**Kick-off memo: poseable display hand**

Our robotics course tutors need a life-size left hand on a table stand. It has to show how the joints of a robot hand are laid out, and hold signs and grasps by itself on display. It is passive: people set it by hand, and it has no motors or power supply.

What it must do:

- **Joints:** 16 single-axis joints, three in each finger and the thumb, and one in the wrist.
- **Travel, as it rests after letting go:** each finger, moved alone, bends at least 75° at the knuckle and middle joint and 55° at the end joint, and can also lie straight. The thumb swings 40° at its root. The wrist tilts 20° forward and 20° back. A tight fist is not needed.
- **Size:** 170 to 220 mm from wrist axis to middle fingertip. No more than 300 mm high in any pose. Foot within 110 × 90 mm.
- **Mass:** 650 g at most, as tutors carry several.
- **Payload:** 20 g, a pen or card, on the middle fingertip, with no joint slipping.
- **Stability:** stands unaided on a 5° slope in any pose, with that payload.
- **Rough handling:** survives a 20 N push on the middle fingertip or thumb tip, forward or back, with the foot held.
- **Lifting:** picked up by the hand, it comes up in one piece.
- **Environment:** dry rooms, 15 to 30 °C.
- **Service:** a joint that goes limp is put right at our own bench with hand tools, without a new palm.

We expect to build 30 a year. The cost aim is €150 each, assembled, with any tooling written off over the first year's 30. Processes and suppliers are open.

# The design

Directions: x runs across the palm to the thumb, y to the palm side, z up. Sizes are in mm.

**What the joints must carry**

1. **Holding torque.** The middle finger is 47 + 29 + 23 = 99 from knuckle pin to the centre of its tip. The 20 g payload asks 0.196 N × 99 = 0.019 N m there. The finger's own weight adds about 0.01, so a knuckle must hold 0.03 N m. The centre joint needs 0.013. The wrist needs about 0.15 leaning just short of its stop.

2. **The push.** 20 N gives 20 × 99 = 2.0 N m at the knuckle and 20 × 187 = 3.7 N m at the wrist. No friction joint should resist that, so every joint slips until it meets a solid stop. The stops set the loads.

**A hand that outweighs its stand**

3. **Size.** I choose 193 from wrist pin to fingertip. The solid parts come to 417.5 cm³ × 1.24 g/cm³ = 518 g, and I set the design mass at 552 g. The same proportions at 220 would weigh 552 × (220/193)³ ≈ 820 g, over the limit. The palm is 88 × 28 × 74.

4. **Wrist travel is limited by tipping.** The hand weighs about 313 g, centred some 70 above the wrist pin, on a stand of about 204 g. Held level with its payload, it would put the common centre of mass about 48 out, past the edge of even a 90 deep foot. Ballast would cure that, but nobody asks for a level hand. Stops at 32° back and 27° forward give the required tilt on a 98 × 76 base. At the back stop the centre lies about 25 out with the payload on, inside the 38 of half the base.

5. **Splay without sideways joints.** The finger mounts are turned −15°, −5°, 4° and 12° in the palm. This keeps to 16 hinges and gives a natural spread. The thumb leans 56° from upright and is rolled, so that it swings up and in toward the fingers.

**Staying put without tightening anything**

6. **A rubber brake.** Pinching each tongue between its cheeks is simplest. But 0.09 N m over two faces, at a radius of 5 and a friction of 0.3, needs only 30 N, which bends a cheek by less than 0.1. Prints scatter by 0.25, so joints would come out locked or loose, and bent PLA creeps. Clamp screws would work, but someone has to keep adjusting 16 of them. Instead, an NBR 70 O-ring sits in a gland in the side of each tongue and grips a fixed pin. On a digit pin the gap is (7.8 − 4.8)/2 = 1.5 for a 2.0 cord, a squeeze of 0.5, of which a pin printed 0.25 under size still leaves 0.375.

| Joint | O-ring | Pin | Estimated slip, N m | Needed, N m |
|---|---|---|---|---|
| Wrist | two 7.5 × 3.5 | 7.8 | 0.49 | 0.15 |
| Knuckles, thumb root | 5.5 × 2.5 | 5.8 | 0.09 | 0.03 |
| Outer joints | 4.6 × 2 | 4.8 | 0.046 | 0.013 |

7. **Hidden stops.** A rib on each slot's floor runs in a groove in the tongue. Pushed back with 20 N, the knuckle's rib sees 1,980 N mm / 6.2 = 320 N on 4.0 × 2.15, or 37 MPa. PLA bears about 45 along its layers. A folded knuckle stops on a ledge of the palm instead. The rubber winds up before it slips, so a released joint springs back about 7°. The back stops of the fingers therefore lie 7° past straight.

**Getting a pin into a crowded knuckle**

8. **Knuckle pins slide in a slot.** At a pitch of 20, forks 15.7 wide leave only 4 to 6 between neighbours, so a pin 16.9 long can't enter there from the side. Wider spacing would spoil the hand's proportions. Each fork's +x cheek is slotted from above. The finger goes in with its pin drawn back by 2.75; an awl then slides the pin home, and a 2.2 × 8 screw holds its foot down.

9. **The other 12 pins are plain dowels.** A teardrop head bottoms in a notch, and epoxy holds that end. This avoids visible hardware, but a repair means drilling the pin out.

**What €150 and 30 a year allow**

10. **Filament-printed PLA.** There are 20 different shapes. Even at an assumed €1,500 a mould, moulding would add €1,000 to each of the first 30 hands. PLA is stiff, cheap and sound at 30 °C. Printing joints in place would save assembly, but leaves no way to fit a ring or ream a bore. So all 34 pieces are printed singly.

11. **A separate wrist block.** The pedestal prints plate down. The block prints on its side, for a round barrel and for layers that run along its snap leaves. Its tenon goes 40 deep into the column. The leaves let go at an estimated 30 N, while the pedestal weighs about 1.1 N.

**Making**

- Print everything solid. Links lie on their palm side, the palm back up, pins on a 0.4 flat.
- Drill the glands and the screw holes. Ream the eyes and the bonded seats to 5, 6 or 8. Leave the knuckle seats as printed, with 0.3 of play, and also the thumb seat that the palm hides.
- Buy 17 O-rings and four screws. There are no cables or hoses.

**Assembly and service**

1. Lay a ring in each link's gland and wet it with a rubber assembly emulsion that dries away. Never use oil. The 20° taper on each pin then opens the ring instead of cutting it.
2. Pin the centre links and tips, with epoxy on the head end only.
3. Start each knuckle pin through its ring, drop the finger into its fork, fold it, slide the pin home and drive its screw.
4. Pin and bond the thumb.
5. Snap the block into the pedestal, fit its two rings, lower the palm over it, and push in and bond the 60 long wrist pin.
6. After a day, work every joint through its travel.

A limp joint gets a new ring and, if bonded, a new pin.

**Check against the brief**

- **16 joints:** met.
- **Travel:** to be tested. The finger stops are at 90°, 90° and 70°, with rest expected about 7° short. The thumb root has 60° between stops. The wrist should rest near 27° back and 22° forward.
- **Hand length:** met, 193.
- **Height:** met, 260 with the fingers straight.
- **Foot:** met, 98 × 76.
- **Mass:** met, 552 g.
- **Stability:** met by calculation, about 7° in the worst pose with 20 g and 10° without.
- **20 g without slipping:** to be tested. An outer joint whose pin is 0.25 under size and whose gland is 0.25 over would have no margin. The sizes at which a pin or gland is rejected must be worked out before release.
- **20 N push:** missed at the thumb tip; at the middle fingertip to be tested, with little in hand. Estimates put the eye of a root link near 25 MPa across its layers, which is about all PLA bears there, so that eye must be thickened before the fingers' root links are released. From the side, a digit should meet no more than 10 N. But the thumb's pins lie only about 23° off front-to-back, so a push forward or back puts 20 × cos 23° = 18 N on its side. The thumb's forks and tongues, still too slim in the model below, must be thickened and hold that push before the palm and the thumb's links and pins, which lengthen with the forks, are released for printing.
- **Lifting:** met, 1.1 N against about 30 N.
- **Dry rooms, 15 to 30 °C:** met, as PLA softens only near 55 °C and NBR stays elastic far below 15 °C.
- **Bench service:** met, though a bonded pin has to be drilled out.
- **€150:** not costed. No moulds, one cheap printed material and bought rings serve it, but print hours, finishing and assembly must be priced before any hand is released.

Trade-offs I accept:

- Joints must be set a little past their pose, and the wrist sags 2° near a stop as the rubber gives.
- Folded together, ring and middle finger touch at about 68°, 68° and 50°, so there is no fist.
- The thumb's centre joint meets the index finger unless the thumb is spread.
- Setting the wrist takes a second hand on the base.

design.py (build123d, millimetres) builds the pieces and their assembly, and ends with product, the parts list, where each made piece names the folder of its shop programs. Its other words: bodies: what moves as one, the first standing still; joins: how the copies of a body hold; joints: a tree, each at 0 in the pose drawn; stops: copies that meet at the end of a range; order: each copy with the way it comes from, and how far; show: about six seconds of the product at work; yearly: how many are made in a year; spec: the ratings, loads, sizes and flows of such a product; drives: what moves each axis; tools: tool points with their payload.

FILE: design.py
"""Poseable left hand on a pedestal: 34 printed PLA parts, 16 hinges that are set by hand and stay by the friction of O-rings."""
import math
from typing import NamedTuple

from build123d import *


# Pedestal
BASE_W, BASE_D, BASE_T, BASE_R = 98, 76, 10, 7
COLUMN_W, COLUMN_D, COLUMN_TOP, COLUMN_R = 52, 36, 44.5, 3
SOCKET_DEPTH, SOCKET_PLAY = 40, 0.25
# Six narrow guides centre the wrist block in its socket, with a little play
GUIDE_W, GUIDE_H, GUIDE_RAMP, GUIDE_PITCH, GUIDE_PLAY = 4, 20, 2, 36, 0.05
# Two barbed leaves on the block keep the pedestal on when the hand is lifted. The barbs' backs slope, so that they
# let go at a pull of about 30 N
LEAF_T, LEAF_L, LEAF_SLIT = 1.5, 20, 1.6
BARB, BARB_RAMP, BARB_TOP, BARB_PLAY, BARB_SLOPE = 0.75, 2.5, 3.2, 0.3, 30

# Wrist
WRIST_Z = 67
BLOCK_W, BARREL_R = 44, 8.3
LUGS_W, LUG_PAST = 60, 7.5  # over both lugs; their ends below the pin
WRIST_BACK, WRIST_FORWARD = 32, 27  # at these stops the hand still stands on a slope of 10 degrees
# A heel inside each lug runs in a notch in the block's back shoulder, and ends the lean back
HEEL_W, HEEL_R, HEEL_SPAN = 3.25, 12.5, 30

# Palm
PALM_W, PALM_T, PALM_H, PALM_R = 88, 28, 74, 4.5
PALM_LIFT = 11.5  # its underside above the wrist pin
RECESS_W, RECESS_H, RECESS_DEPTH, RECESS_R = 21, 17, 7, 4
RECESS_PITCH_X, RECESS_PITCH_Z, RECESS_Z = 30, 25, 46

# Digits. Each link runs along z from its own pin, which lies along x; it bends toward +y, the palm side.
LINK_W, TONGUE_W = 15.2, 9.6
EDGE_R = (LINK_W - TONGUE_W) / 2
ROOT_T, CENTRE_T, TIP_T = 14.5, 13, 11.2
CHEEK_LAP = 0.8  # the square cheeks begin this far behind the slot's floor
MOUNT_T = 15.2  # the five forks on the palm, from back to palm side

# Fits. The bores that a reamer reaches are reamed
PIN_BORE, ROOT_BORE, WRIST_BORE = 5, 6, 8  # in the digits, where they join the palm, in the wrist
PIN_PLAY, SEAT_PLAY = 0.2, 0.3  # on a pin's diameter: in a reamed bore, in a seat left as printed
SIDE_PLAY = 0.25  # on each side of a tongue
SWING_PLAY = 0.3  # round whatever swings past a wall
SLOT_W = TONGUE_W + 2 * SIDE_PLAY
MOUNT_W = LINK_W + 2 * SIDE_PLAY
CHEEK_T = (MOUNT_W - SLOT_W) / 2
POCKET_PLAY = 1  # round a digit where it lies in the palm
LEAD_IN, BORE_LEAD_IN = 0.5, 0.3  # on forks and the socket; on bores
DRILL_POINT = 118  # leaves the floor of each O-ring's gland

# Travel stops: a rib on each slot's floor runs in a groove in the tongue, between two walls
RIB_SPAN, GROOVE_WALL = 50, 1.2
# An O-ring winds up before it slips, so a joint springs back when it is let go. The back stops lie this far past straight,
# so that a digit can be left straight
SPRING_BACK = 7

# Pins are printed lying on a flat. All but the knuckles' are plain dowels with a teardrop head, which bottoms in its notch.
# Epoxy bonds the head's end into its cheek, so that the pin neither turns nor walks; it is drilled out for a repair
PIN_FLAT, KEY_L = 0.4, 1
# Each pin's tip is tapered, to open its O-ring without dragging it into the bore. For fitting, the ring alone is wetted
# with a rubber assembly emulsion that dries away (no oil or silicone)
TAPER_ANGLE, TAPER_L, WRIST_TAPER_L = 20, 1.2, 2.5
TAPER_SLOPE = math.tan(math.radians(TAPER_ANGLE))

# The knuckles stand too close to take a pin from the side, so the +x cheek of each is slotted. The finger goes in from above
# with its pin drawn back, and is folded. An awl in the hole of the pin's foot slides it home, or out again, and a screw
# through that hole draws the foot down on the slot's floor, so that the pin neither turns nor walks
SCREW_D, SCREW_L, SCREW_HEAD_D, SCREW_HEAD_H, SCREW_POINT = 2.2, 8, 4.2, 1.8, 1.8
SCREW_HOLE, PILOT_D, PILOT_DEPTH = 2.4, 1.7, 6
SCREW_X = SLOT_W / 2 + SCREW_D
FOOT_T, FOOT_R = 3, 2.1
FOOT_Z = PIN_FLAT - (ROOT_BORE - PIN_PLAY) / 2
PIN_DRAW = CHEEK_T - BORE_LEAD_IN + SIDE_PLAY


# What keeps a pose: an O-ring of NBR 70 lies dry in a gland in the side of each tongue, squeezed by a quarter between the gland
# and the pin. No PLA is kept bent, and no printed width sets the torque
class Brake(NamedTuple):
    """The O-ring of one kind of joint, and its gland."""
    inside: float
    cord: float
    gland: float
    depth: float  # of the gland's wall


# Slip torque at a friction of 0.6, and on a pin printed 0.25 under; then the most that the weight asks, with a 20 g load
WRIST_BRAKE = Brake(7.5, 3.5, 13, 3.8)  # two rings: 0.49 and 0.36 N m; 0.15 N m, or 0.25 when held level
ROOT_BRAKE = Brake(5.5, 2.5, 9.5, 2.6)  # 0.09 and 0.06 N m; 0.03 N m
DIGIT_BRAKE = Brake(4.6, 2, 7.8, 2)  # 0.046 and 0.026 N m; 0.013 N m


class Hinge(NamedTuple):
    """One kind of digit joint. Lengths run from the pin; angles from straight, toward the palm side."""
    floor: float  # back to the slot's floor
    past: float  # on to the cheeks' ends
    shoulder: float  # on to the next link's shoulders
    travel: tuple
    hub: float  # out to the bottom of the stop groove
    brake: Brake
    bore: float = PIN_BORE
    rib_end: float = 180 - SPRING_BACK
    overrun: float = 0  # how far the groove runs on where a ledge, not the rib, ends the bend
    slot: float = SLOT_W


KNUCKLE = Hinge(8.2, 5.5, 11.5, (-SPRING_BACK, 90), 4.8, ROOT_BRAKE, ROOT_BORE, overrun=5)
FINGER_CENTRE = Hinge(7.4, 4.5, 11, (-SPRING_BACK, 90), 4.2, DIGIT_BRAKE)
FINGER_END = Hinge(6.8, 4.5, 10, (-SPRING_BACK, 70), 4, DIGIT_BRAKE)
# The thumb's first slot is wider, as one of its cheeks prints on supports
THUMB_ROOT = Hinge(8.2, 5.5, 10.5, (-35, 25), 4.6, ROOT_BRAKE, ROOT_BORE, rib_end=180 + RIB_SPAN / 2, slot=SLOT_W + 2 * SWING_PLAY)
THUMB_CENTRE = Hinge(7.4, 4, 9.5, (-SPRING_BACK, 70), 4.2, DIGIT_BRAKE)
THUMB_END = Hinge(6.8, 4, 9, (-SPRING_BACK, 70), 4, DIGIT_BRAKE)
FINGER_HINGES = (KNUCKLE, FINGER_CENTRE, FINGER_END)
THUMB_HINGES = (THUMB_ROOT, THUMB_CENTRE, THUMB_END)


class Digit(NamedTuple):
    mount: Location  # its first pin, from the middle of the wrist pin
    lengths: tuple  # pin to pin, pin to pin, pin to the centre of the tip
    pose: tuple  # how far each joint stands bent
    hinges: tuple = FINGER_HINGES


KNUCKLE_PITCH, SHORT_TIP, LONG_TIP = 20, 20.5, 23
THUMB_YAW, THUMB_LEAN, THUMB_ROLL = -15.5, 56, 80
LITTLE = Digit(Pos(-1.5 * KNUCKLE_PITCH, 0, 78.5) * Rot(Y=-15), (36.5, 21.5, SHORT_TIP), (18, 26, 12))
RING = Digit(Pos(-0.5 * KNUCKLE_PITCH, 0, 86.5) * Rot(Y=-5), (44.5, 27, LONG_TIP), (11, 22.5, 9))
MIDDLE = Digit(Pos(0.5 * KNUCKLE_PITCH, 0, 88.5) * Rot(Y=4), (47, 29, LONG_TIP), (9, 17.5, 7))
INDEX = Digit(Pos(1.5 * KNUCKLE_PITCH, 0, 84.5) * Rot(Y=12), (42.5, 24.5, SHORT_TIP), (11, 19, 7))
THUMB = Digit(Pos(44.5, 0, 68) * Rot(Z=THUMB_YAW) * Rot(Y=THUMB_LEAN) * Rot(Z=THUMB_ROLL), (36.5, 30, 24.5), (14, 12.5, 10), THUMB_HINGES)
FINGERS = (LITTLE, RING, MIDDLE, INDEX)
DIGITS = (*FINGERS, THUMB)
FORK_ROOT = 14  # how far the thumb's fork reaches back into the palm

STANDING = (Align.CENTER, Align.CENTER, Align.MIN)
HANGING = (Align.CENTER, Align.CENTER, Align.MAX)


def polar(radius, angle):
    """A point of a side profile (y, z), at an angle from straight ahead toward the palm side."""
    return radius * math.sin(math.radians(angle)), radius * math.cos(math.radians(angle))


def sector(inner, outer, start, end):
    """Part of a ring round a pin, as a side profile."""
    half = (start + end) / 2
    with BuildSketch(Plane.YZ) as profile:
        with BuildLine():
            ThreePointArc(polar(inner, start), polar(inner, half), polar(inner, end))
            Line(polar(inner, end), polar(outer, end))
            ThreePointArc(polar(outer, end), polar(outer, half), polar(outer, start))
            Line(polar(outer, start), polar(inner, start))
        make_face()
    return profile.sketch


def teardrop(radius, plane):
    """A circle with a point toward the back of the hand, which prints without support."""
    with BuildSketch(plane) as profile:
        with BuildLine():
            ThreePointArc(polar(radius, -45), (radius, 0), polar(radius, 225))
            Polyline(polar(radius, 225), (-radius * math.sqrt(2), 0), polar(radius, -45))
        make_face()
    return profile.sketch


def mirrored(half):
    """The corners of an outline that is symmetric about its sketch's upright axis, from those of one half."""
    return [*half, *[(-across, up) for across, up in reversed(half)]]


def eye(bore, width):
    """A round bore for a pin, with a lead-in at both ends."""
    radius, end = bore / 2, width / 2
    half = [(end, 0), (end, radius + BORE_LEAD_IN), (end - BORE_LEAD_IN, radius)]
    with BuildPart() as bored:
        with BuildSketch():
            Polygon(*mirrored(half), align=None)
        revolve(axis=Axis.X)
    return bored.part


def pin_seats(bore, width):
    """The bore through both cheeks. At each outer face it is a teardrop, the notch for a pin's head."""
    with BuildPart() as seats:
        add(eye(bore, width))
        for start in (-width / 2, width / 2 - KEY_L):
            extrude(teardrop(bore / 2, Plane.YZ.offset(start)), amount=KEY_L, dir=(1, 0, 0))
    return seats.part


def gland(brake, width):
    """The counterbore for an O-ring in the +x side of a tongue, with a lead-in."""
    radius, face = brake.gland / 2, width / 2
    point = face - brake.depth - radius / math.tan(math.radians(DRILL_POINT / 2))
    with BuildPart() as bored:
        with BuildSketch():
            Polygon((point, 0), (face, 0), (face, radius + BORE_LEAD_IN), (face - BORE_LEAD_IN, radius),
                    (face - brake.depth, radius), align=None)
        revolve(axis=Axis.X)
    return bored.part


def knuckle_seats():
    """A teardrop in the -x cheek. In the other, a slot that runs on outward as far as the pin is drawn back, and the screw's pilot hole."""
    radius, top, inner_face = (ROOT_BORE - PIN_PLAY + SEAT_PLAY) / 2, KNUCKLE.past, Plane.YZ.offset(-SLOT_W / 2)
    with BuildPart() as seats:
        mouth, seat = teardrop(radius + BORE_LEAD_IN, inner_face), teardrop(radius, inner_face.offset(-BORE_LEAD_IN))
        loft([mouth, seat], ruled=True)
        extrude(seat, amount=CHEEK_T - BORE_LEAD_IN, dir=(-1, 0, 0))
        with BuildSketch(Plane.YZ.offset(SLOT_W / 2)):
            Polygon(*mirrored([(radius, FOOT_Z), (radius, top - LEAD_IN), (radius + LEAD_IN, top)]), align=None)
        extrude(amount=CHEEK_T + PIN_DRAW + SIDE_PLAY)
        with Locations((SCREW_X + PIN_DRAW, 0, FOOT_Z)):
            Cylinder(FOOT_R + SIDE_PLAY, PALM_T, align=STANDING)
        with Locations((SCREW_X, 0, FOOT_Z)):
            Cylinder(PILOT_D / 2, PILOT_DEPTH, align=HANGING)
    return seats.part


def finger_pocket():
    """Room in the palm for a finger to fold: for its tongue between the cheeks, and for its shank above and in front of them."""
    back, front = -MOUNT_T / 2 - POCKET_PLAY, MOUNT_T / 2
    with BuildPart() as pocket:
        with Locations((0, back, -KNUCKLE.floor)):
            Box(SLOT_W, PALM_T, PALM_T, align=(Align.CENTER, Align.MIN, Align.MIN))
        with Locations((0, back, KNUCKLE.past), (0, front, -KNUCKLE.floor)):
            Box(LINK_W + 2 * POCKET_PLAY, PALM_T, PALM_T, align=(Align.CENTER, Align.MIN, Align.MIN))
    return pocket.part


def thumb_pocket():
    """Room in the palm for the thumb's tongue and, past the cheeks, for its shank, from one stop to the other."""
    hinge, radius = THUMB_ROOT, ROOT_T / 2 + POCKET_PLAY
    back, forward = hinge.travel
    lower, upper = Vector(-radius, -hinge.floor), Vector(*polar(radius, forward + 90))
    with BuildSketch(Plane.YZ) as swept:
        Polygon(lower, Vector(radius, -hinge.floor), upper, upper + Vector(*polar(PALM_T, forward)), lower + Vector(*polar(PALM_T, back)), align=None)
    with BuildPart() as pocket:
        extrude(swept.sketch, amount=LINK_W / 2 + POCKET_PLAY, both=True)
        split(bisect_by=Plane.XY.offset(hinge.past - LEAD_IN))
        extrude(swept.sketch, amount=hinge.slot / 2, both=True)
    return pocket.part


def slot(width, floor, past, depth):
    """The gap between two cheeks, flared at its mouth."""
    with BuildPart() as gap:
        with BuildSketch(Plane.XZ):
            Polygon(*mirrored([(width / 2, -floor), (width / 2, past - LEAD_IN), (width / 2 + LEAD_IN, past)]), align=None)
        extrude(amount=depth / 2, both=True)
    return gap.part


def stop_track(hinge, profile, play=0):
    """A side profile, drawn across the part of the tongue that the gland leaves free."""
    with BuildPart() as track:
        extrude(Pos(X=-hinge.brake.depth / 2) * profile, amount=(TONGUE_W - hinge.brake.depth) / 2 - GROOVE_WALL - play, both=True)
    return track.part


def fork(hinge, width, thickness, back):
    """Two square cheeks round a pin at the origin, on a block that reaches back, with the stop rib between them."""
    rib = sector(hinge.hub + SWING_PLAY, thickness, hinge.rib_end - RIB_SPAN, hinge.rib_end)
    with BuildPart() as gap:
        add(slot(hinge.slot, hinge.floor, hinge.past, thickness))
        add(stop_track(hinge, rib, SWING_PLAY), mode=Mode.SUBTRACT)
    with BuildPart() as cheeks:
        with Locations((0, 0, hinge.past)):
            Box(width, thickness, hinge.past + back, align=HANGING)
        add(gap.part, mode=Mode.SUBTRACT)
    return cheeks.part


def link(thickness, length, near, far=None):
    """A round-ended tongue, a shank with rounded edges, and at the far end a fork or the roll of a fingertip."""
    shank_end = length - far.floor - CHEEK_LAP if far else length
    with BuildPart() as part:
        # Tongue
        with BuildSketch(Plane.YZ):
            Circle(thickness / 2)
            Rectangle(thickness, near.shoulder, align=(Align.CENTER, Align.MIN))
        extrude(amount=TONGUE_W / 2, both=True)
        # Stop groove, as long as the rib and the travel together
        groove = sector(near.hub, thickness, near.rib_end - RIB_SPAN - near.travel[1] - near.overrun, near.rib_end - near.travel[0])
        add(stop_track(near, groove), mode=Mode.SUBTRACT)
        # Eye and gland
        add(eye(near.bore, TONGUE_W), mode=Mode.SUBTRACT)
        add(gland(near.brake, TONGUE_W), mode=Mode.SUBTRACT)
        # Shank
        with BuildSketch(Plane.XY.offset(near.shoulder)):
            RectangleRounded(LINK_W, thickness, EDGE_R)
        extrude(amount=shank_end - near.shoulder)
        # Fork or tip
        with Locations((0, 0, length)):
            if far:
                add(fork(far, LINK_W, thickness, far.floor + CHEEK_LAP))
                add(pin_seats(far.bore, LINK_W), mode=Mode.SUBTRACT)
            else:
                Cylinder(thickness / 2, LINK_W, rotation=(0, 90, 0))
    return part.part


def root_link(digit):
    return link(ROOT_T, digit.lengths[0], *digit.hinges[:2])


def centre_link(digit):
    return link(CENTRE_T, digit.lengths[1], *digit.hinges[1:])


def tip_link(digit):
    return link(TIP_T, digit.lengths[2], digit.hinges[2])


def make_little_root_link():
    return root_link(LITTLE)


def make_ring_root_link():
    return root_link(RING)


def make_middle_root_link():
    return root_link(MIDDLE)


def make_index_root_link():
    return root_link(INDEX)


def make_thumb_root_link():
    return root_link(THUMB)


def make_little_centre_link():
    return centre_link(LITTLE)


def make_ring_centre_link():
    return centre_link(RING)


def make_middle_centre_link():
    return centre_link(MIDDLE)


def make_index_centre_link():
    return centre_link(INDEX)


def make_thumb_centre_link():
    return centre_link(THUMB)


def make_short_fingertip():
    return tip_link(INDEX)


def make_long_fingertip():
    return tip_link(MIDDLE)


def make_thumb_tip():
    return tip_link(THUMB)


def thumb_fork():
    with BuildPart() as mount:
        # It prints askew, so its corners are rounded for the nozzle
        with Locations((0, 0, THUMB_ROOT.past)):
            Box(MOUNT_W, MOUNT_T, THUMB_ROOT.past + FORK_ROOT, align=HANGING)
        fillet(mount.edges(), LEAD_IN)
        add(fork(THUMB_ROOT, MOUNT_W, MOUNT_T, FORK_ROOT), mode=Mode.INTERSECT)
    return mount.part


def heel():
    """Stands on the inner face of the +x lug, behind the pin and below it. It passes the barrel as the palm is lowered."""
    clear = BARREL_R + SWING_PLAY
    with BuildPart() as peg:
        extrude(Pos(X=BLOCK_W / 2 + SIDE_PLAY) * sector(clear, HEEL_R, -90 - HEEL_SPAN, -90), amount=HEEL_W, dir=(-1, 0, 0))
        split(bisect_by=Plane.XZ.offset(clear))
    return peg.part


def make_palm():
    """Built round the middle of the wrist pin."""
    with BuildPart() as palm:
        # Slab
        with BuildSketch(Plane.XY.offset(PALM_LIFT)):
            RectangleRounded(PALM_W, PALM_T, PALM_R)
        extrude(amount=PALM_H)
        # Four recesses in the back of the hand
        with BuildSketch(Plane.XZ.offset(PALM_T / 2)):
            with Locations((0, RECESS_Z)), GridLocations(RECESS_PITCH_X, RECESS_PITCH_Z, 2, 2):
                RectangleRounded(RECESS_W, RECESS_H, RECESS_R)
        extrude(amount=-RECESS_DEPTH, mode=Mode.SUBTRACT)
        # Wrist lugs
        with Locations((0, 0, PALM_LIFT)):
            Box(LUGS_W, PALM_T, PALM_LIFT + LUG_PAST, align=HANGING)
        add(slot(BLOCK_W + 2 * SIDE_PLAY, PALM_LIFT, LUG_PAST, PALM_T), rotation=(180, 0, 0), mode=Mode.SUBTRACT)
        add(pin_seats(WRIST_BORE, LUGS_W), mode=Mode.SUBTRACT)
        # Heels, which stop the hand as it leans back
        mirror(add(heel()), about=Plane.YZ)
        # Room for the thumb to swing
        with Locations(THUMB.mount):
            add(thumb_pocket(), mode=Mode.SUBTRACT)
        # Knuckles: pockets that are open to the top and to the palm side, forks, and the pins' seats
        with Locations(*[finger.mount for finger in FINGERS]):
            add(finger_pocket(), mode=Mode.SUBTRACT)
            add(fork(KNUCKLE, MOUNT_W, MOUNT_T, KNUCKLE.floor + CHEEK_LAP))
            add(knuckle_seats(), mode=Mode.SUBTRACT)
        # The index pin's slot runs out through the side, above the thumb
        with Locations(INDEX.mount * Pos(MOUNT_W / 2, 0, FOOT_Z)):
            Box(PALM_T, ROOT_BORE - PIN_PLAY + SEAT_PLAY, PALM_T, align=(Align.MIN, Align.CENTER, Align.MIN), mode=Mode.SUBTRACT)
        # The ledges on which the folded fingers stop
        with Locations(*[finger.mount * Pos(0, PALM_T / 2, -ROOT_T / 2) for finger in FINGERS]):
            Box(SLOT_W, PALM_T / 2 - KNUCKLE.shoulder, KNUCKLE.floor - ROOT_T / 2, align=(Align.CENTER, Align.MAX, Align.MAX))
        # Thumb fork
        with Locations(THUMB.mount):
            add(thumb_fork())
            add(pin_seats(ROOT_BORE, MOUNT_W), mode=Mode.SUBTRACT)
            # The palm stands behind the -x seat, which is therefore left as printed
            Cylinder((ROOT_BORE - PIN_PLAY + SEAT_PLAY) / 2, MOUNT_W / 2 + LEAD_IN, rotation=(0, -90, 0), align=STANDING, mode=Mode.SUBTRACT)
    return palm.part


def barb_back(height):
    """The length in which the back of a barb falls by this height."""
    return height / math.tan(math.radians(BARB_SLOPE))


def make_wrist_block():
    """Built round the middle of the wrist pin. Its raised shoulder stops the palm in front, and two notches stop the palm's heels behind."""
    face, foot = PALM_T / 2, COLUMN_TOP - SOCKET_DEPTH - WRIST_Z
    with BuildPart() as block:
        Box(BLOCK_W, PALM_T, -foot, align=HANGING)
        # Leaves and barbs
        with BuildSketch(Plane.YZ):
            Polygon((face, foot), (face + BARB, foot + BARB_RAMP), (face + BARB, foot + BARB_TOP), (face, foot + BARB_TOP + barb_back(BARB)), align=None)
            mirror(about=Plane.YZ)
        extrude(amount=BLOCK_W / 2, both=True)
        chamfer(block.edges().group_by(Axis.Z)[0].filter_by(Axis.Y), LEAD_IN)
        with BuildSketch(Plane.YZ):
            with Locations((0, foot)), GridLocations(PALM_T - 2 * LEAF_T - LEAF_SLIT, 0, 2, 1):
                SlotOverall(2 * LEAF_L, LEAF_SLIT, rotation=90)
        extrude(amount=BLOCK_W / 2, both=True, mode=Mode.SUBTRACT)
        # Raised shoulder on the palm side
        forward = math.radians(WRIST_FORWARD)
        rise = (PALM_LIFT - face * math.sin(forward)) / math.cos(forward)
        Box(BLOCK_W, face, rise, align=(Align.CENTER, Align.MIN, Align.MIN))
        # Barrel and bore
        Cylinder(BARREL_R, BLOCK_W, rotation=(0, 90, 0))
        add(eye(WRIST_BORE, BLOCK_W), mode=Mode.SUBTRACT)
        # In each side a gland, and the notch for a heel
        notch = sector(BARREL_R, HEEL_R + SWING_PLAY, -90 - HEEL_SPAN - WRIST_BACK, -90)
        for side in (-1, 1):
            add(gland(WRIST_BRAKE, BLOCK_W), rotation=(0, 0, 90 - 90 * side), mode=Mode.SUBTRACT)
            extrude(Pos(X=side * BLOCK_W / 2) * notch, amount=HEEL_W + SWING_PLAY, dir=(-side, 0, 0), mode=Mode.SUBTRACT)
    return block.part


def socket_guide():
    """Hangs from the origin on a wall that faces -y, with a ramp at each end."""
    proud = SOCKET_PLAY - GUIDE_PLAY
    with BuildPart() as guide:
        with BuildSketch(Plane.YZ):
            Polygon((0, 0), (-proud, -GUIDE_RAMP), (-proud, GUIDE_RAMP - GUIDE_H), (0, -GUIDE_H), align=None)
        extrude(amount=GUIDE_W / 2, both=True)
    return guide.part


def make_pedestal():
    side, wall, floor = BLOCK_W / 2 + SOCKET_PLAY, PALM_T / 2 + SOCKET_PLAY, COLUMN_TOP - SOCKET_DEPTH
    with BuildPart() as pedestal:
        with BuildSketch():
            RectangleRounded(BASE_W, BASE_D, BASE_R)
        extrude(amount=BASE_T)
        with BuildSketch():
            RectangleRounded(COLUMN_W, COLUMN_D, COLUMN_R)
        extrude(amount=COLUMN_TOP)
        # Socket for the wrist block
        with Locations((0, 0, floor)):
            Box(2 * side, 2 * wall, SOCKET_DEPTH, align=STANDING, mode=Mode.SUBTRACT)
        chamfer(pedestal.faces().sort_by(Axis.Z)[-1].inner_wires()[0].edges(), LEAD_IN)
        # Undercuts for the barbs, roofed at their slope
        eaves = floor + BARB_TOP + BARB_PLAY - barb_back(SOCKET_PLAY)
        with BuildSketch(Plane.YZ):
            Polygon(*mirrored([(wall + BARB, floor), (wall + BARB, eaves), (wall, eaves + barb_back(BARB))]), align=None)
        extrude(amount=side, both=True, mode=Mode.SUBTRACT)
        # Guides, two on each long wall and one on each short one
        with PolarLocations(0, 2), Locations((0, 0, COLUMN_TOP - LEAD_IN)):
            with Locations(Pos(-GUIDE_PITCH / 2, wall), Pos(GUIDE_PITCH / 2, wall), Pos(side, 0) * Rot(Z=-90)):
                add(socket_guide())
    return pedestal.part


def dowel(bore, length, taper=TAPER_L):
    """A pin along x, with its teardrop head at the -x end. The taper at its tip opens the O-ring."""
    radius = (bore - PIN_PLAY) / 2
    with BuildPart() as pin:
        Cylinder(radius, length, rotation=(0, 90, 0))
        tip = pin.faces().sort_by(Axis.X)[-1]
        chamfer(tip.edges(), taper * TAPER_SLOPE, taper, reference=tip)
        extrude(teardrop(radius, Plane.YZ.offset(-length / 2)), amount=KEY_L, dir=(1, 0, 0))
        split(bisect_by=Plane.XY.offset(PIN_FLAT - radius))
    return pin.part


def make_wrist_pin():
    return dowel(WRIST_BORE, LUGS_W, WRIST_TAPER_L)


def make_digit_pin():
    return dowel(PIN_BORE, LINK_W)


def make_thumb_pin():
    return dowel(ROOT_BORE, MOUNT_W)


def make_knuckle_pin():
    """Along x, with its foot at the +x end. Its tip stops just short of the far cheek's outer face."""
    radius = (ROOT_BORE - PIN_PLAY) / 2
    with BuildPart() as pin:
        # Shank
        with BuildSketch(Plane.YZ.offset(SLOT_W / 2)):
            Circle(radius)
        extrude(amount=BORE_LEAD_IN - SLOT_W - CHEEK_T)
        tip = pin.faces().sort_by(Axis.X)[0]
        chamfer(tip.edges(), TAPER_L * TAPER_SLOPE, TAPER_L, reference=tip)
        split(bisect_by=Plane.XY.offset(FOOT_Z))
        # Foot, with the hole for its screw
        with BuildSketch(Plane.XY.offset(FOOT_Z)):
            with Locations((SLOT_W / 2, 0)):
                Rectangle(CHEEK_T, 2 * radius, align=(Align.MIN, Align.CENTER))
            with Locations((SCREW_X, 0)):
                Circle(FOOT_R)
                Circle(SCREW_HOLE / 2, mode=Mode.SUBTRACT)
        extrude(amount=FOOT_T)
    return pin.part


def o_ring(brake):
    """Drawn free, so it stands into its gland and its pin by the squeeze."""
    with BuildPart() as ring:
        Torus((brake.inside + brake.cord) / 2, brake.cord / 2)
    return ring.part


def make_wrist_ring():
    return o_ring(WRIST_BRAKE)


def make_root_ring():
    return o_ring(ROOT_BRAKE)


def make_digit_ring():
    return o_ring(DIGIT_BRAKE)


def make_knuckle_screw():
    """Pan-head screw for plastics."""
    head, shank = SCREW_HEAD_D / 2, SCREW_D / 2
    with BuildPart() as screw:
        with BuildSketch(Plane.XZ):
            Polygon((0, SCREW_HEAD_H), (head, SCREW_HEAD_H), (head, 0), (shank, 0), (shank, SCREW_POINT - SCREW_L),
                    (shank / 5, -SCREW_L), (0, -SCREW_L), align=None)
        revolve(axis=Axis.Z)
        fillet(screw.edges().group_by(Axis.Z)[-1].filter_by(GeomType.CIRCLE), SCREW_HEAD_H / 2)
    return screw.part


WRIST = Pos(0, 0, WRIST_Z)


def fork_at(digit, k):
    """Where the digit's k-th pin lies, turned as the fork that holds it."""
    return link_at(digit, k - 1) * Pos(0, 0, digit.lengths[k - 1]) if k else WRIST * digit.mount


def link_at(digit, k):
    return fork_at(digit, k) * Rot(X=-digit.pose[k])


def in_gland(brake, width=TONGUE_W):
    """Where an O-ring lies, from the middle of its tongue."""
    return Pos(X=(width - brake.depth - BORE_LEAD_IN) / 2) * Rot(Y=90)


if __name__ == "__main__":
    short_tip, long_tip, digit_pin, knuckle_pin = make_short_fingertip(), make_long_fingertip(), make_digit_pin(), make_knuckle_pin()
    wrist_ring, root_ring, digit_ring, screw = make_wrist_ring(), make_root_ring(), make_digit_ring(), make_knuckle_screw()
    assembly = Compound(children=[
        Location() * make_pedestal(),  # Pedestal-1
        WRIST * make_wrist_block(),  # Wrist block-1
        WRIST * make_palm(),  # Palm-1
        WRIST * make_wrist_pin(),  # Wrist pin-1
        link_at(LITTLE, 0) * make_little_root_link(),  # Little root link-1
        link_at(LITTLE, 1) * make_little_centre_link(),  # Little centre link-1
        link_at(LITTLE, 2) * short_tip,  # Short fingertip-1
        link_at(RING, 0) * make_ring_root_link(),  # Ring root link-1
        link_at(RING, 1) * make_ring_centre_link(),  # Ring centre link-1
        link_at(RING, 2) * long_tip,  # Long fingertip-1
        link_at(MIDDLE, 0) * make_middle_root_link(),  # Middle root link-1
        link_at(MIDDLE, 1) * make_middle_centre_link(),  # Middle centre link-1
        link_at(MIDDLE, 2) * long_tip,  # Long fingertip-2
        link_at(INDEX, 0) * make_index_root_link(),  # Index root link-1
        link_at(INDEX, 1) * make_index_centre_link(),  # Index centre link-1
        link_at(INDEX, 2) * short_tip,  # Short fingertip-2
        link_at(THUMB, 0) * make_thumb_root_link(),  # Thumb root link-1
        link_at(THUMB, 1) * make_thumb_centre_link(),  # Thumb centre link-1
        link_at(THUMB, 2) * make_thumb_tip(),  # Thumb tip-1
        *[fork_at(finger, 0) * knuckle_pin for finger in FINGERS],  # Knuckle pin
        fork_at(THUMB, 0) * Rot(Y=180) * make_thumb_pin(),  # Thumb pin-1
        *[fork_at(digit, k) * digit_pin for digit in DIGITS for k in (1, 2)],  # Digit pin
        *[fork_at(finger, 0) * Pos(SCREW_X, 0, FOOT_Z + FOOT_T) * screw for finger in FINGERS],  # Knuckle screw
        *[WRIST * Rot(Z=turn) * in_gland(WRIST_BRAKE, BLOCK_W) * wrist_ring for turn in (0, 180)],  # Wrist O-ring
        *[link_at(digit, 0) * in_gland(ROOT_BRAKE) * root_ring for digit in DIGITS],  # Root O-ring
        *[link_at(digit, k) * in_gland(DIGIT_BRAKE) * digit_ring for digit in DIGITS for k in (1, 2)],  # Digit O-ring
    ])


# For each digit: its links from the palm outward, and the pin on which each of them turns
CHAINS = {
    "little": (LITTLE, ["Little root link-1", "Little centre link-1", "Short fingertip-1"], ["Knuckle pin-1", "Digit pin-1", "Digit pin-2"]),
    "ring": (RING, ["Ring root link-1", "Ring centre link-1", "Long fingertip-1"], ["Knuckle pin-2", "Digit pin-3", "Digit pin-4"]),
    "middle": (MIDDLE, ["Middle root link-1", "Middle centre link-1", "Long fingertip-2"], ["Knuckle pin-3", "Digit pin-5", "Digit pin-6"]),
    "index": (INDEX, ["Index root link-1", "Index centre link-1", "Short fingertip-2"], ["Knuckle pin-4", "Digit pin-7", "Digit pin-8"]),
    "thumb": (THUMB, ["Thumb root link-1", "Thumb centre link-1", "Thumb tip-1"], ["Thumb pin-1", "Digit pin-9", "Digit pin-10"]),
}
JOINT_NAMES, LINK_NAMES = ("knuckle", "centre joint", "end joint"), ("root", "centre", "tip")


def way(place, x=0, y=0, z=0):
    """A direction or move given in a joint's own frame, in the product's."""
    return list((place * Pos(x, y, z)).position - place.position)


bodies = {"stand": ["Pedestal-1", "Wrist block-1", "Wrist O-ring-1", "Wrist O-ring-2"], "palm": ["Palm-1", "Wrist pin-1"]}
joins = [["Wrist block-1", "Pedestal-1", "snap"], ["Wrist pin-1", "Palm-1", "glue"]]
# It bears 21 degrees of slope as drawn and 10 in the worst pose at a wrist stop, or 7 there with its 20 g load.
joints = [{"name": "wrist", "type": "hinge", "on": "stand", "moves": "palm", "at": [0, 0, WRIST_Z], "axis": [-1, 0, 0],
           "range": [-WRIST_BACK, WRIST_FORWARD], "holds_by": ["Wrist O-ring-1", "Wrist pin-1"]}]
stops = [{"joint": "wrist", "at": end, "between": ["Palm-1", "Wrist block-1"]} for end in joints[0]["range"]]
hand, built = "Palm-1", []
# Each finger alone has its whole travel. Folded together, the splayed fingers close on each other, and touch just past the grasp.
for n, (name, (digit, links, pins)) in enumerate(CHAINS.items(), 1):
    on, holder, steps = "palm", "Palm-1", []
    rings = [f"Root O-ring-{n}", f"Digit O-ring-{2 * n - 1}", f"Digit O-ring-{2 * n}"]
    for k, hinge in enumerate(digit.hinges):
        place, joint, body = fork_at(digit, k), f"{name} {JOINT_NAMES[k]}", f"{name} {LINK_NAMES[k]}"
        ends = [end - digit.pose[k] for end in hinge.travel]
        bodies[on].append(pins[k])
        bodies[body] = [links[k], rings[k]]
        if hinge is not KNUCKLE:
            joins.append([pins[k], holder, "glue"])
        joints.append({"name": joint, "type": "hinge", "on": on, "moves": body, "at": list(place.position), "axis": way(place, x=-1),
                       "range": ends, "holds_by": [rings[k], pins[k]]})
        if joint == "thumb centre joint":  # nothing locks it, but it meets the index finger unless the thumb is spread
            joints[-1]["after"] = {"thumb knuckle": THUMB_ROOT.travel[0] - THUMB.pose[0]}
        stops += [{"joint": joint, "at": end, "between": [links[k], holder]} for end in ends]
        ringed = [{"put": [links[k]]}, {"put": [rings[k]], "from": way(place, x=1), "travel": 10}]
        if k:
            built.append({"group": body, "steps": ringed})
            steps += [{"put": [f"@{body}"], "from": way(place, z=1), "travel": 20}, {"put": [pins[k]], "from": way(place, x=-1), "travel": 20}]
        else:
            steps += ringed
        on, holder = body, links[k]
    place = fork_at(digit, 0)
    # Each digit is brought to the palm; here the palm comes to the digit, so that a knuckle pin can stand drawn back
    put_pin, put_hand = {"put": [pins[0]], "from": way(place, x=1), "travel": 25}, {"put": [hand], "from": way(place, z=-1), "travel": 30}
    if digit is THUMB:
        steps += [put_hand, put_pin]
    else:
        bodies["palm"].append(f"Knuckle screw-{n}")
        steps += [put_pin, {**put_hand, "aside": {pins[0]: way(place, x=PIN_DRAW)}},
                  {"put": [f"Knuckle screw-{n}"], "from": way(place, z=1), "travel": SCREW_L + 1}]
    built.append({"group": f"hand with {name}", "steps": steps})
    hand = f"@hand with {name}"


def bent(names, *angles):
    """Joint values that bring these digits to the given angles from straight."""
    return {f"{name} {joint}": angle - stands for name in names for joint, angle, stands in zip(JOINT_NAMES, angles, CHAINS[name][0].pose)}


FOUR = ("little", "ring", "middle", "index")
WHITE = ["Wrist block", "Palm", *dict.fromkeys(copy[:-2] for _, links, _ in CHAINS.values() for copy in links)]
DARK = ["Wrist pin", "Knuckle pin", "Thumb pin", "Digit pin"]
FINISHES = {"Pedestal": "#50555f plastic", **dict.fromkeys(WHITE, "#ebeaf0 plastic"), **dict.fromkeys(DARK, "#35373d plastic")}
RINGS = {"Wrist O-ring": WRIST_BRAKE, "Root O-ring": ROOT_BRAKE, "Digit O-ring": DIGIT_BRAKE}

# The hand is passive: it has no motors, cables or boards.
product = {
    "name": "Poseable printed hand",
    "yearly": 30,
    "pieces": {
        **{piece: {"folder": piece.lower().replace(" ", "_"), "material": "PLA", "finish": finish} for piece, finish in FINISHES.items()},
        **{piece: {"bought": f"ORING {brake.inside}x{brake.cord}", "material": "rubber NBR"} for piece, brake in RINGS.items()},
        "Knuckle screw": {"bought": f"TAPPING {SCREW_D}x{SCREW_L}", "finish": "blackened steel"},
    },
    "bodies": bodies,
    "joins": joins,
    "joints": joints,
    "stops": stops,
    "drives": [],
    "tools": [{"on": "Long fingertip-2", "at": list(fork_at(MIDDLE, 3).position), "payload_kg": 0.02}],
    "order": [
        *built,
        {"put": ["Pedestal-1"]},
        {"put": ["Wrist block-1"], "from": [0, 0, 1], "travel": SOCKET_DEPTH + 5},
        {"put": ["Wrist O-ring-1"], "from": [1, 0, 0], "travel": 10},
        {"put": ["Wrist O-ring-2"], "from": [-1, 0, 0], "travel": 10},
        {"put": [hand], "from": [0, 0, 1], "travel": 25},
        {"put": ["Wrist pin-1"], "from": [-1, 0, 0], "travel": LUGS_W + 5},
    ],
    "show": [
        {"move": {**bent(FOUR, 0, 0, 0), **bent(["thumb"], -25, 0, 0), "wrist": -25}, "seconds": 1.2},  # open
        {"move": {**bent(FOUR, 65, 60, 45), **bent(["thumb"], 15, 30, 45), "wrist": 25}, "seconds": 1.6},  # grasp
        {"move": {**bent(["middle", "index"], 0, 0, 0), **bent(["thumb"], 5, 25, 40), "wrist": 0}, "seconds": 1.2},  # two fingers up
        {"move": {**bent(["little"], 0, 0, 0), **bent(["middle"], 65, 60, 45), **bent(["thumb"], -20, 0, 0)}, "seconds": 1.2},  # "I love you" sign
        {"move": {joint["name"]: 0 for joint in joints}, "seconds": 1.2},
    ],
    "spec": {
        "grams": 552,
        "loads": [{"on": tip, "newtons": 20, "way": way(fork_at(digit, 3), y=side), "at": list(fork_at(digit, 3).position)}
                  for digit, tip in ((MIDDLE, "Long fingertip-2"), (THUMB, "Thumb tip-1")) for side in (-1, 1)],
    },
}
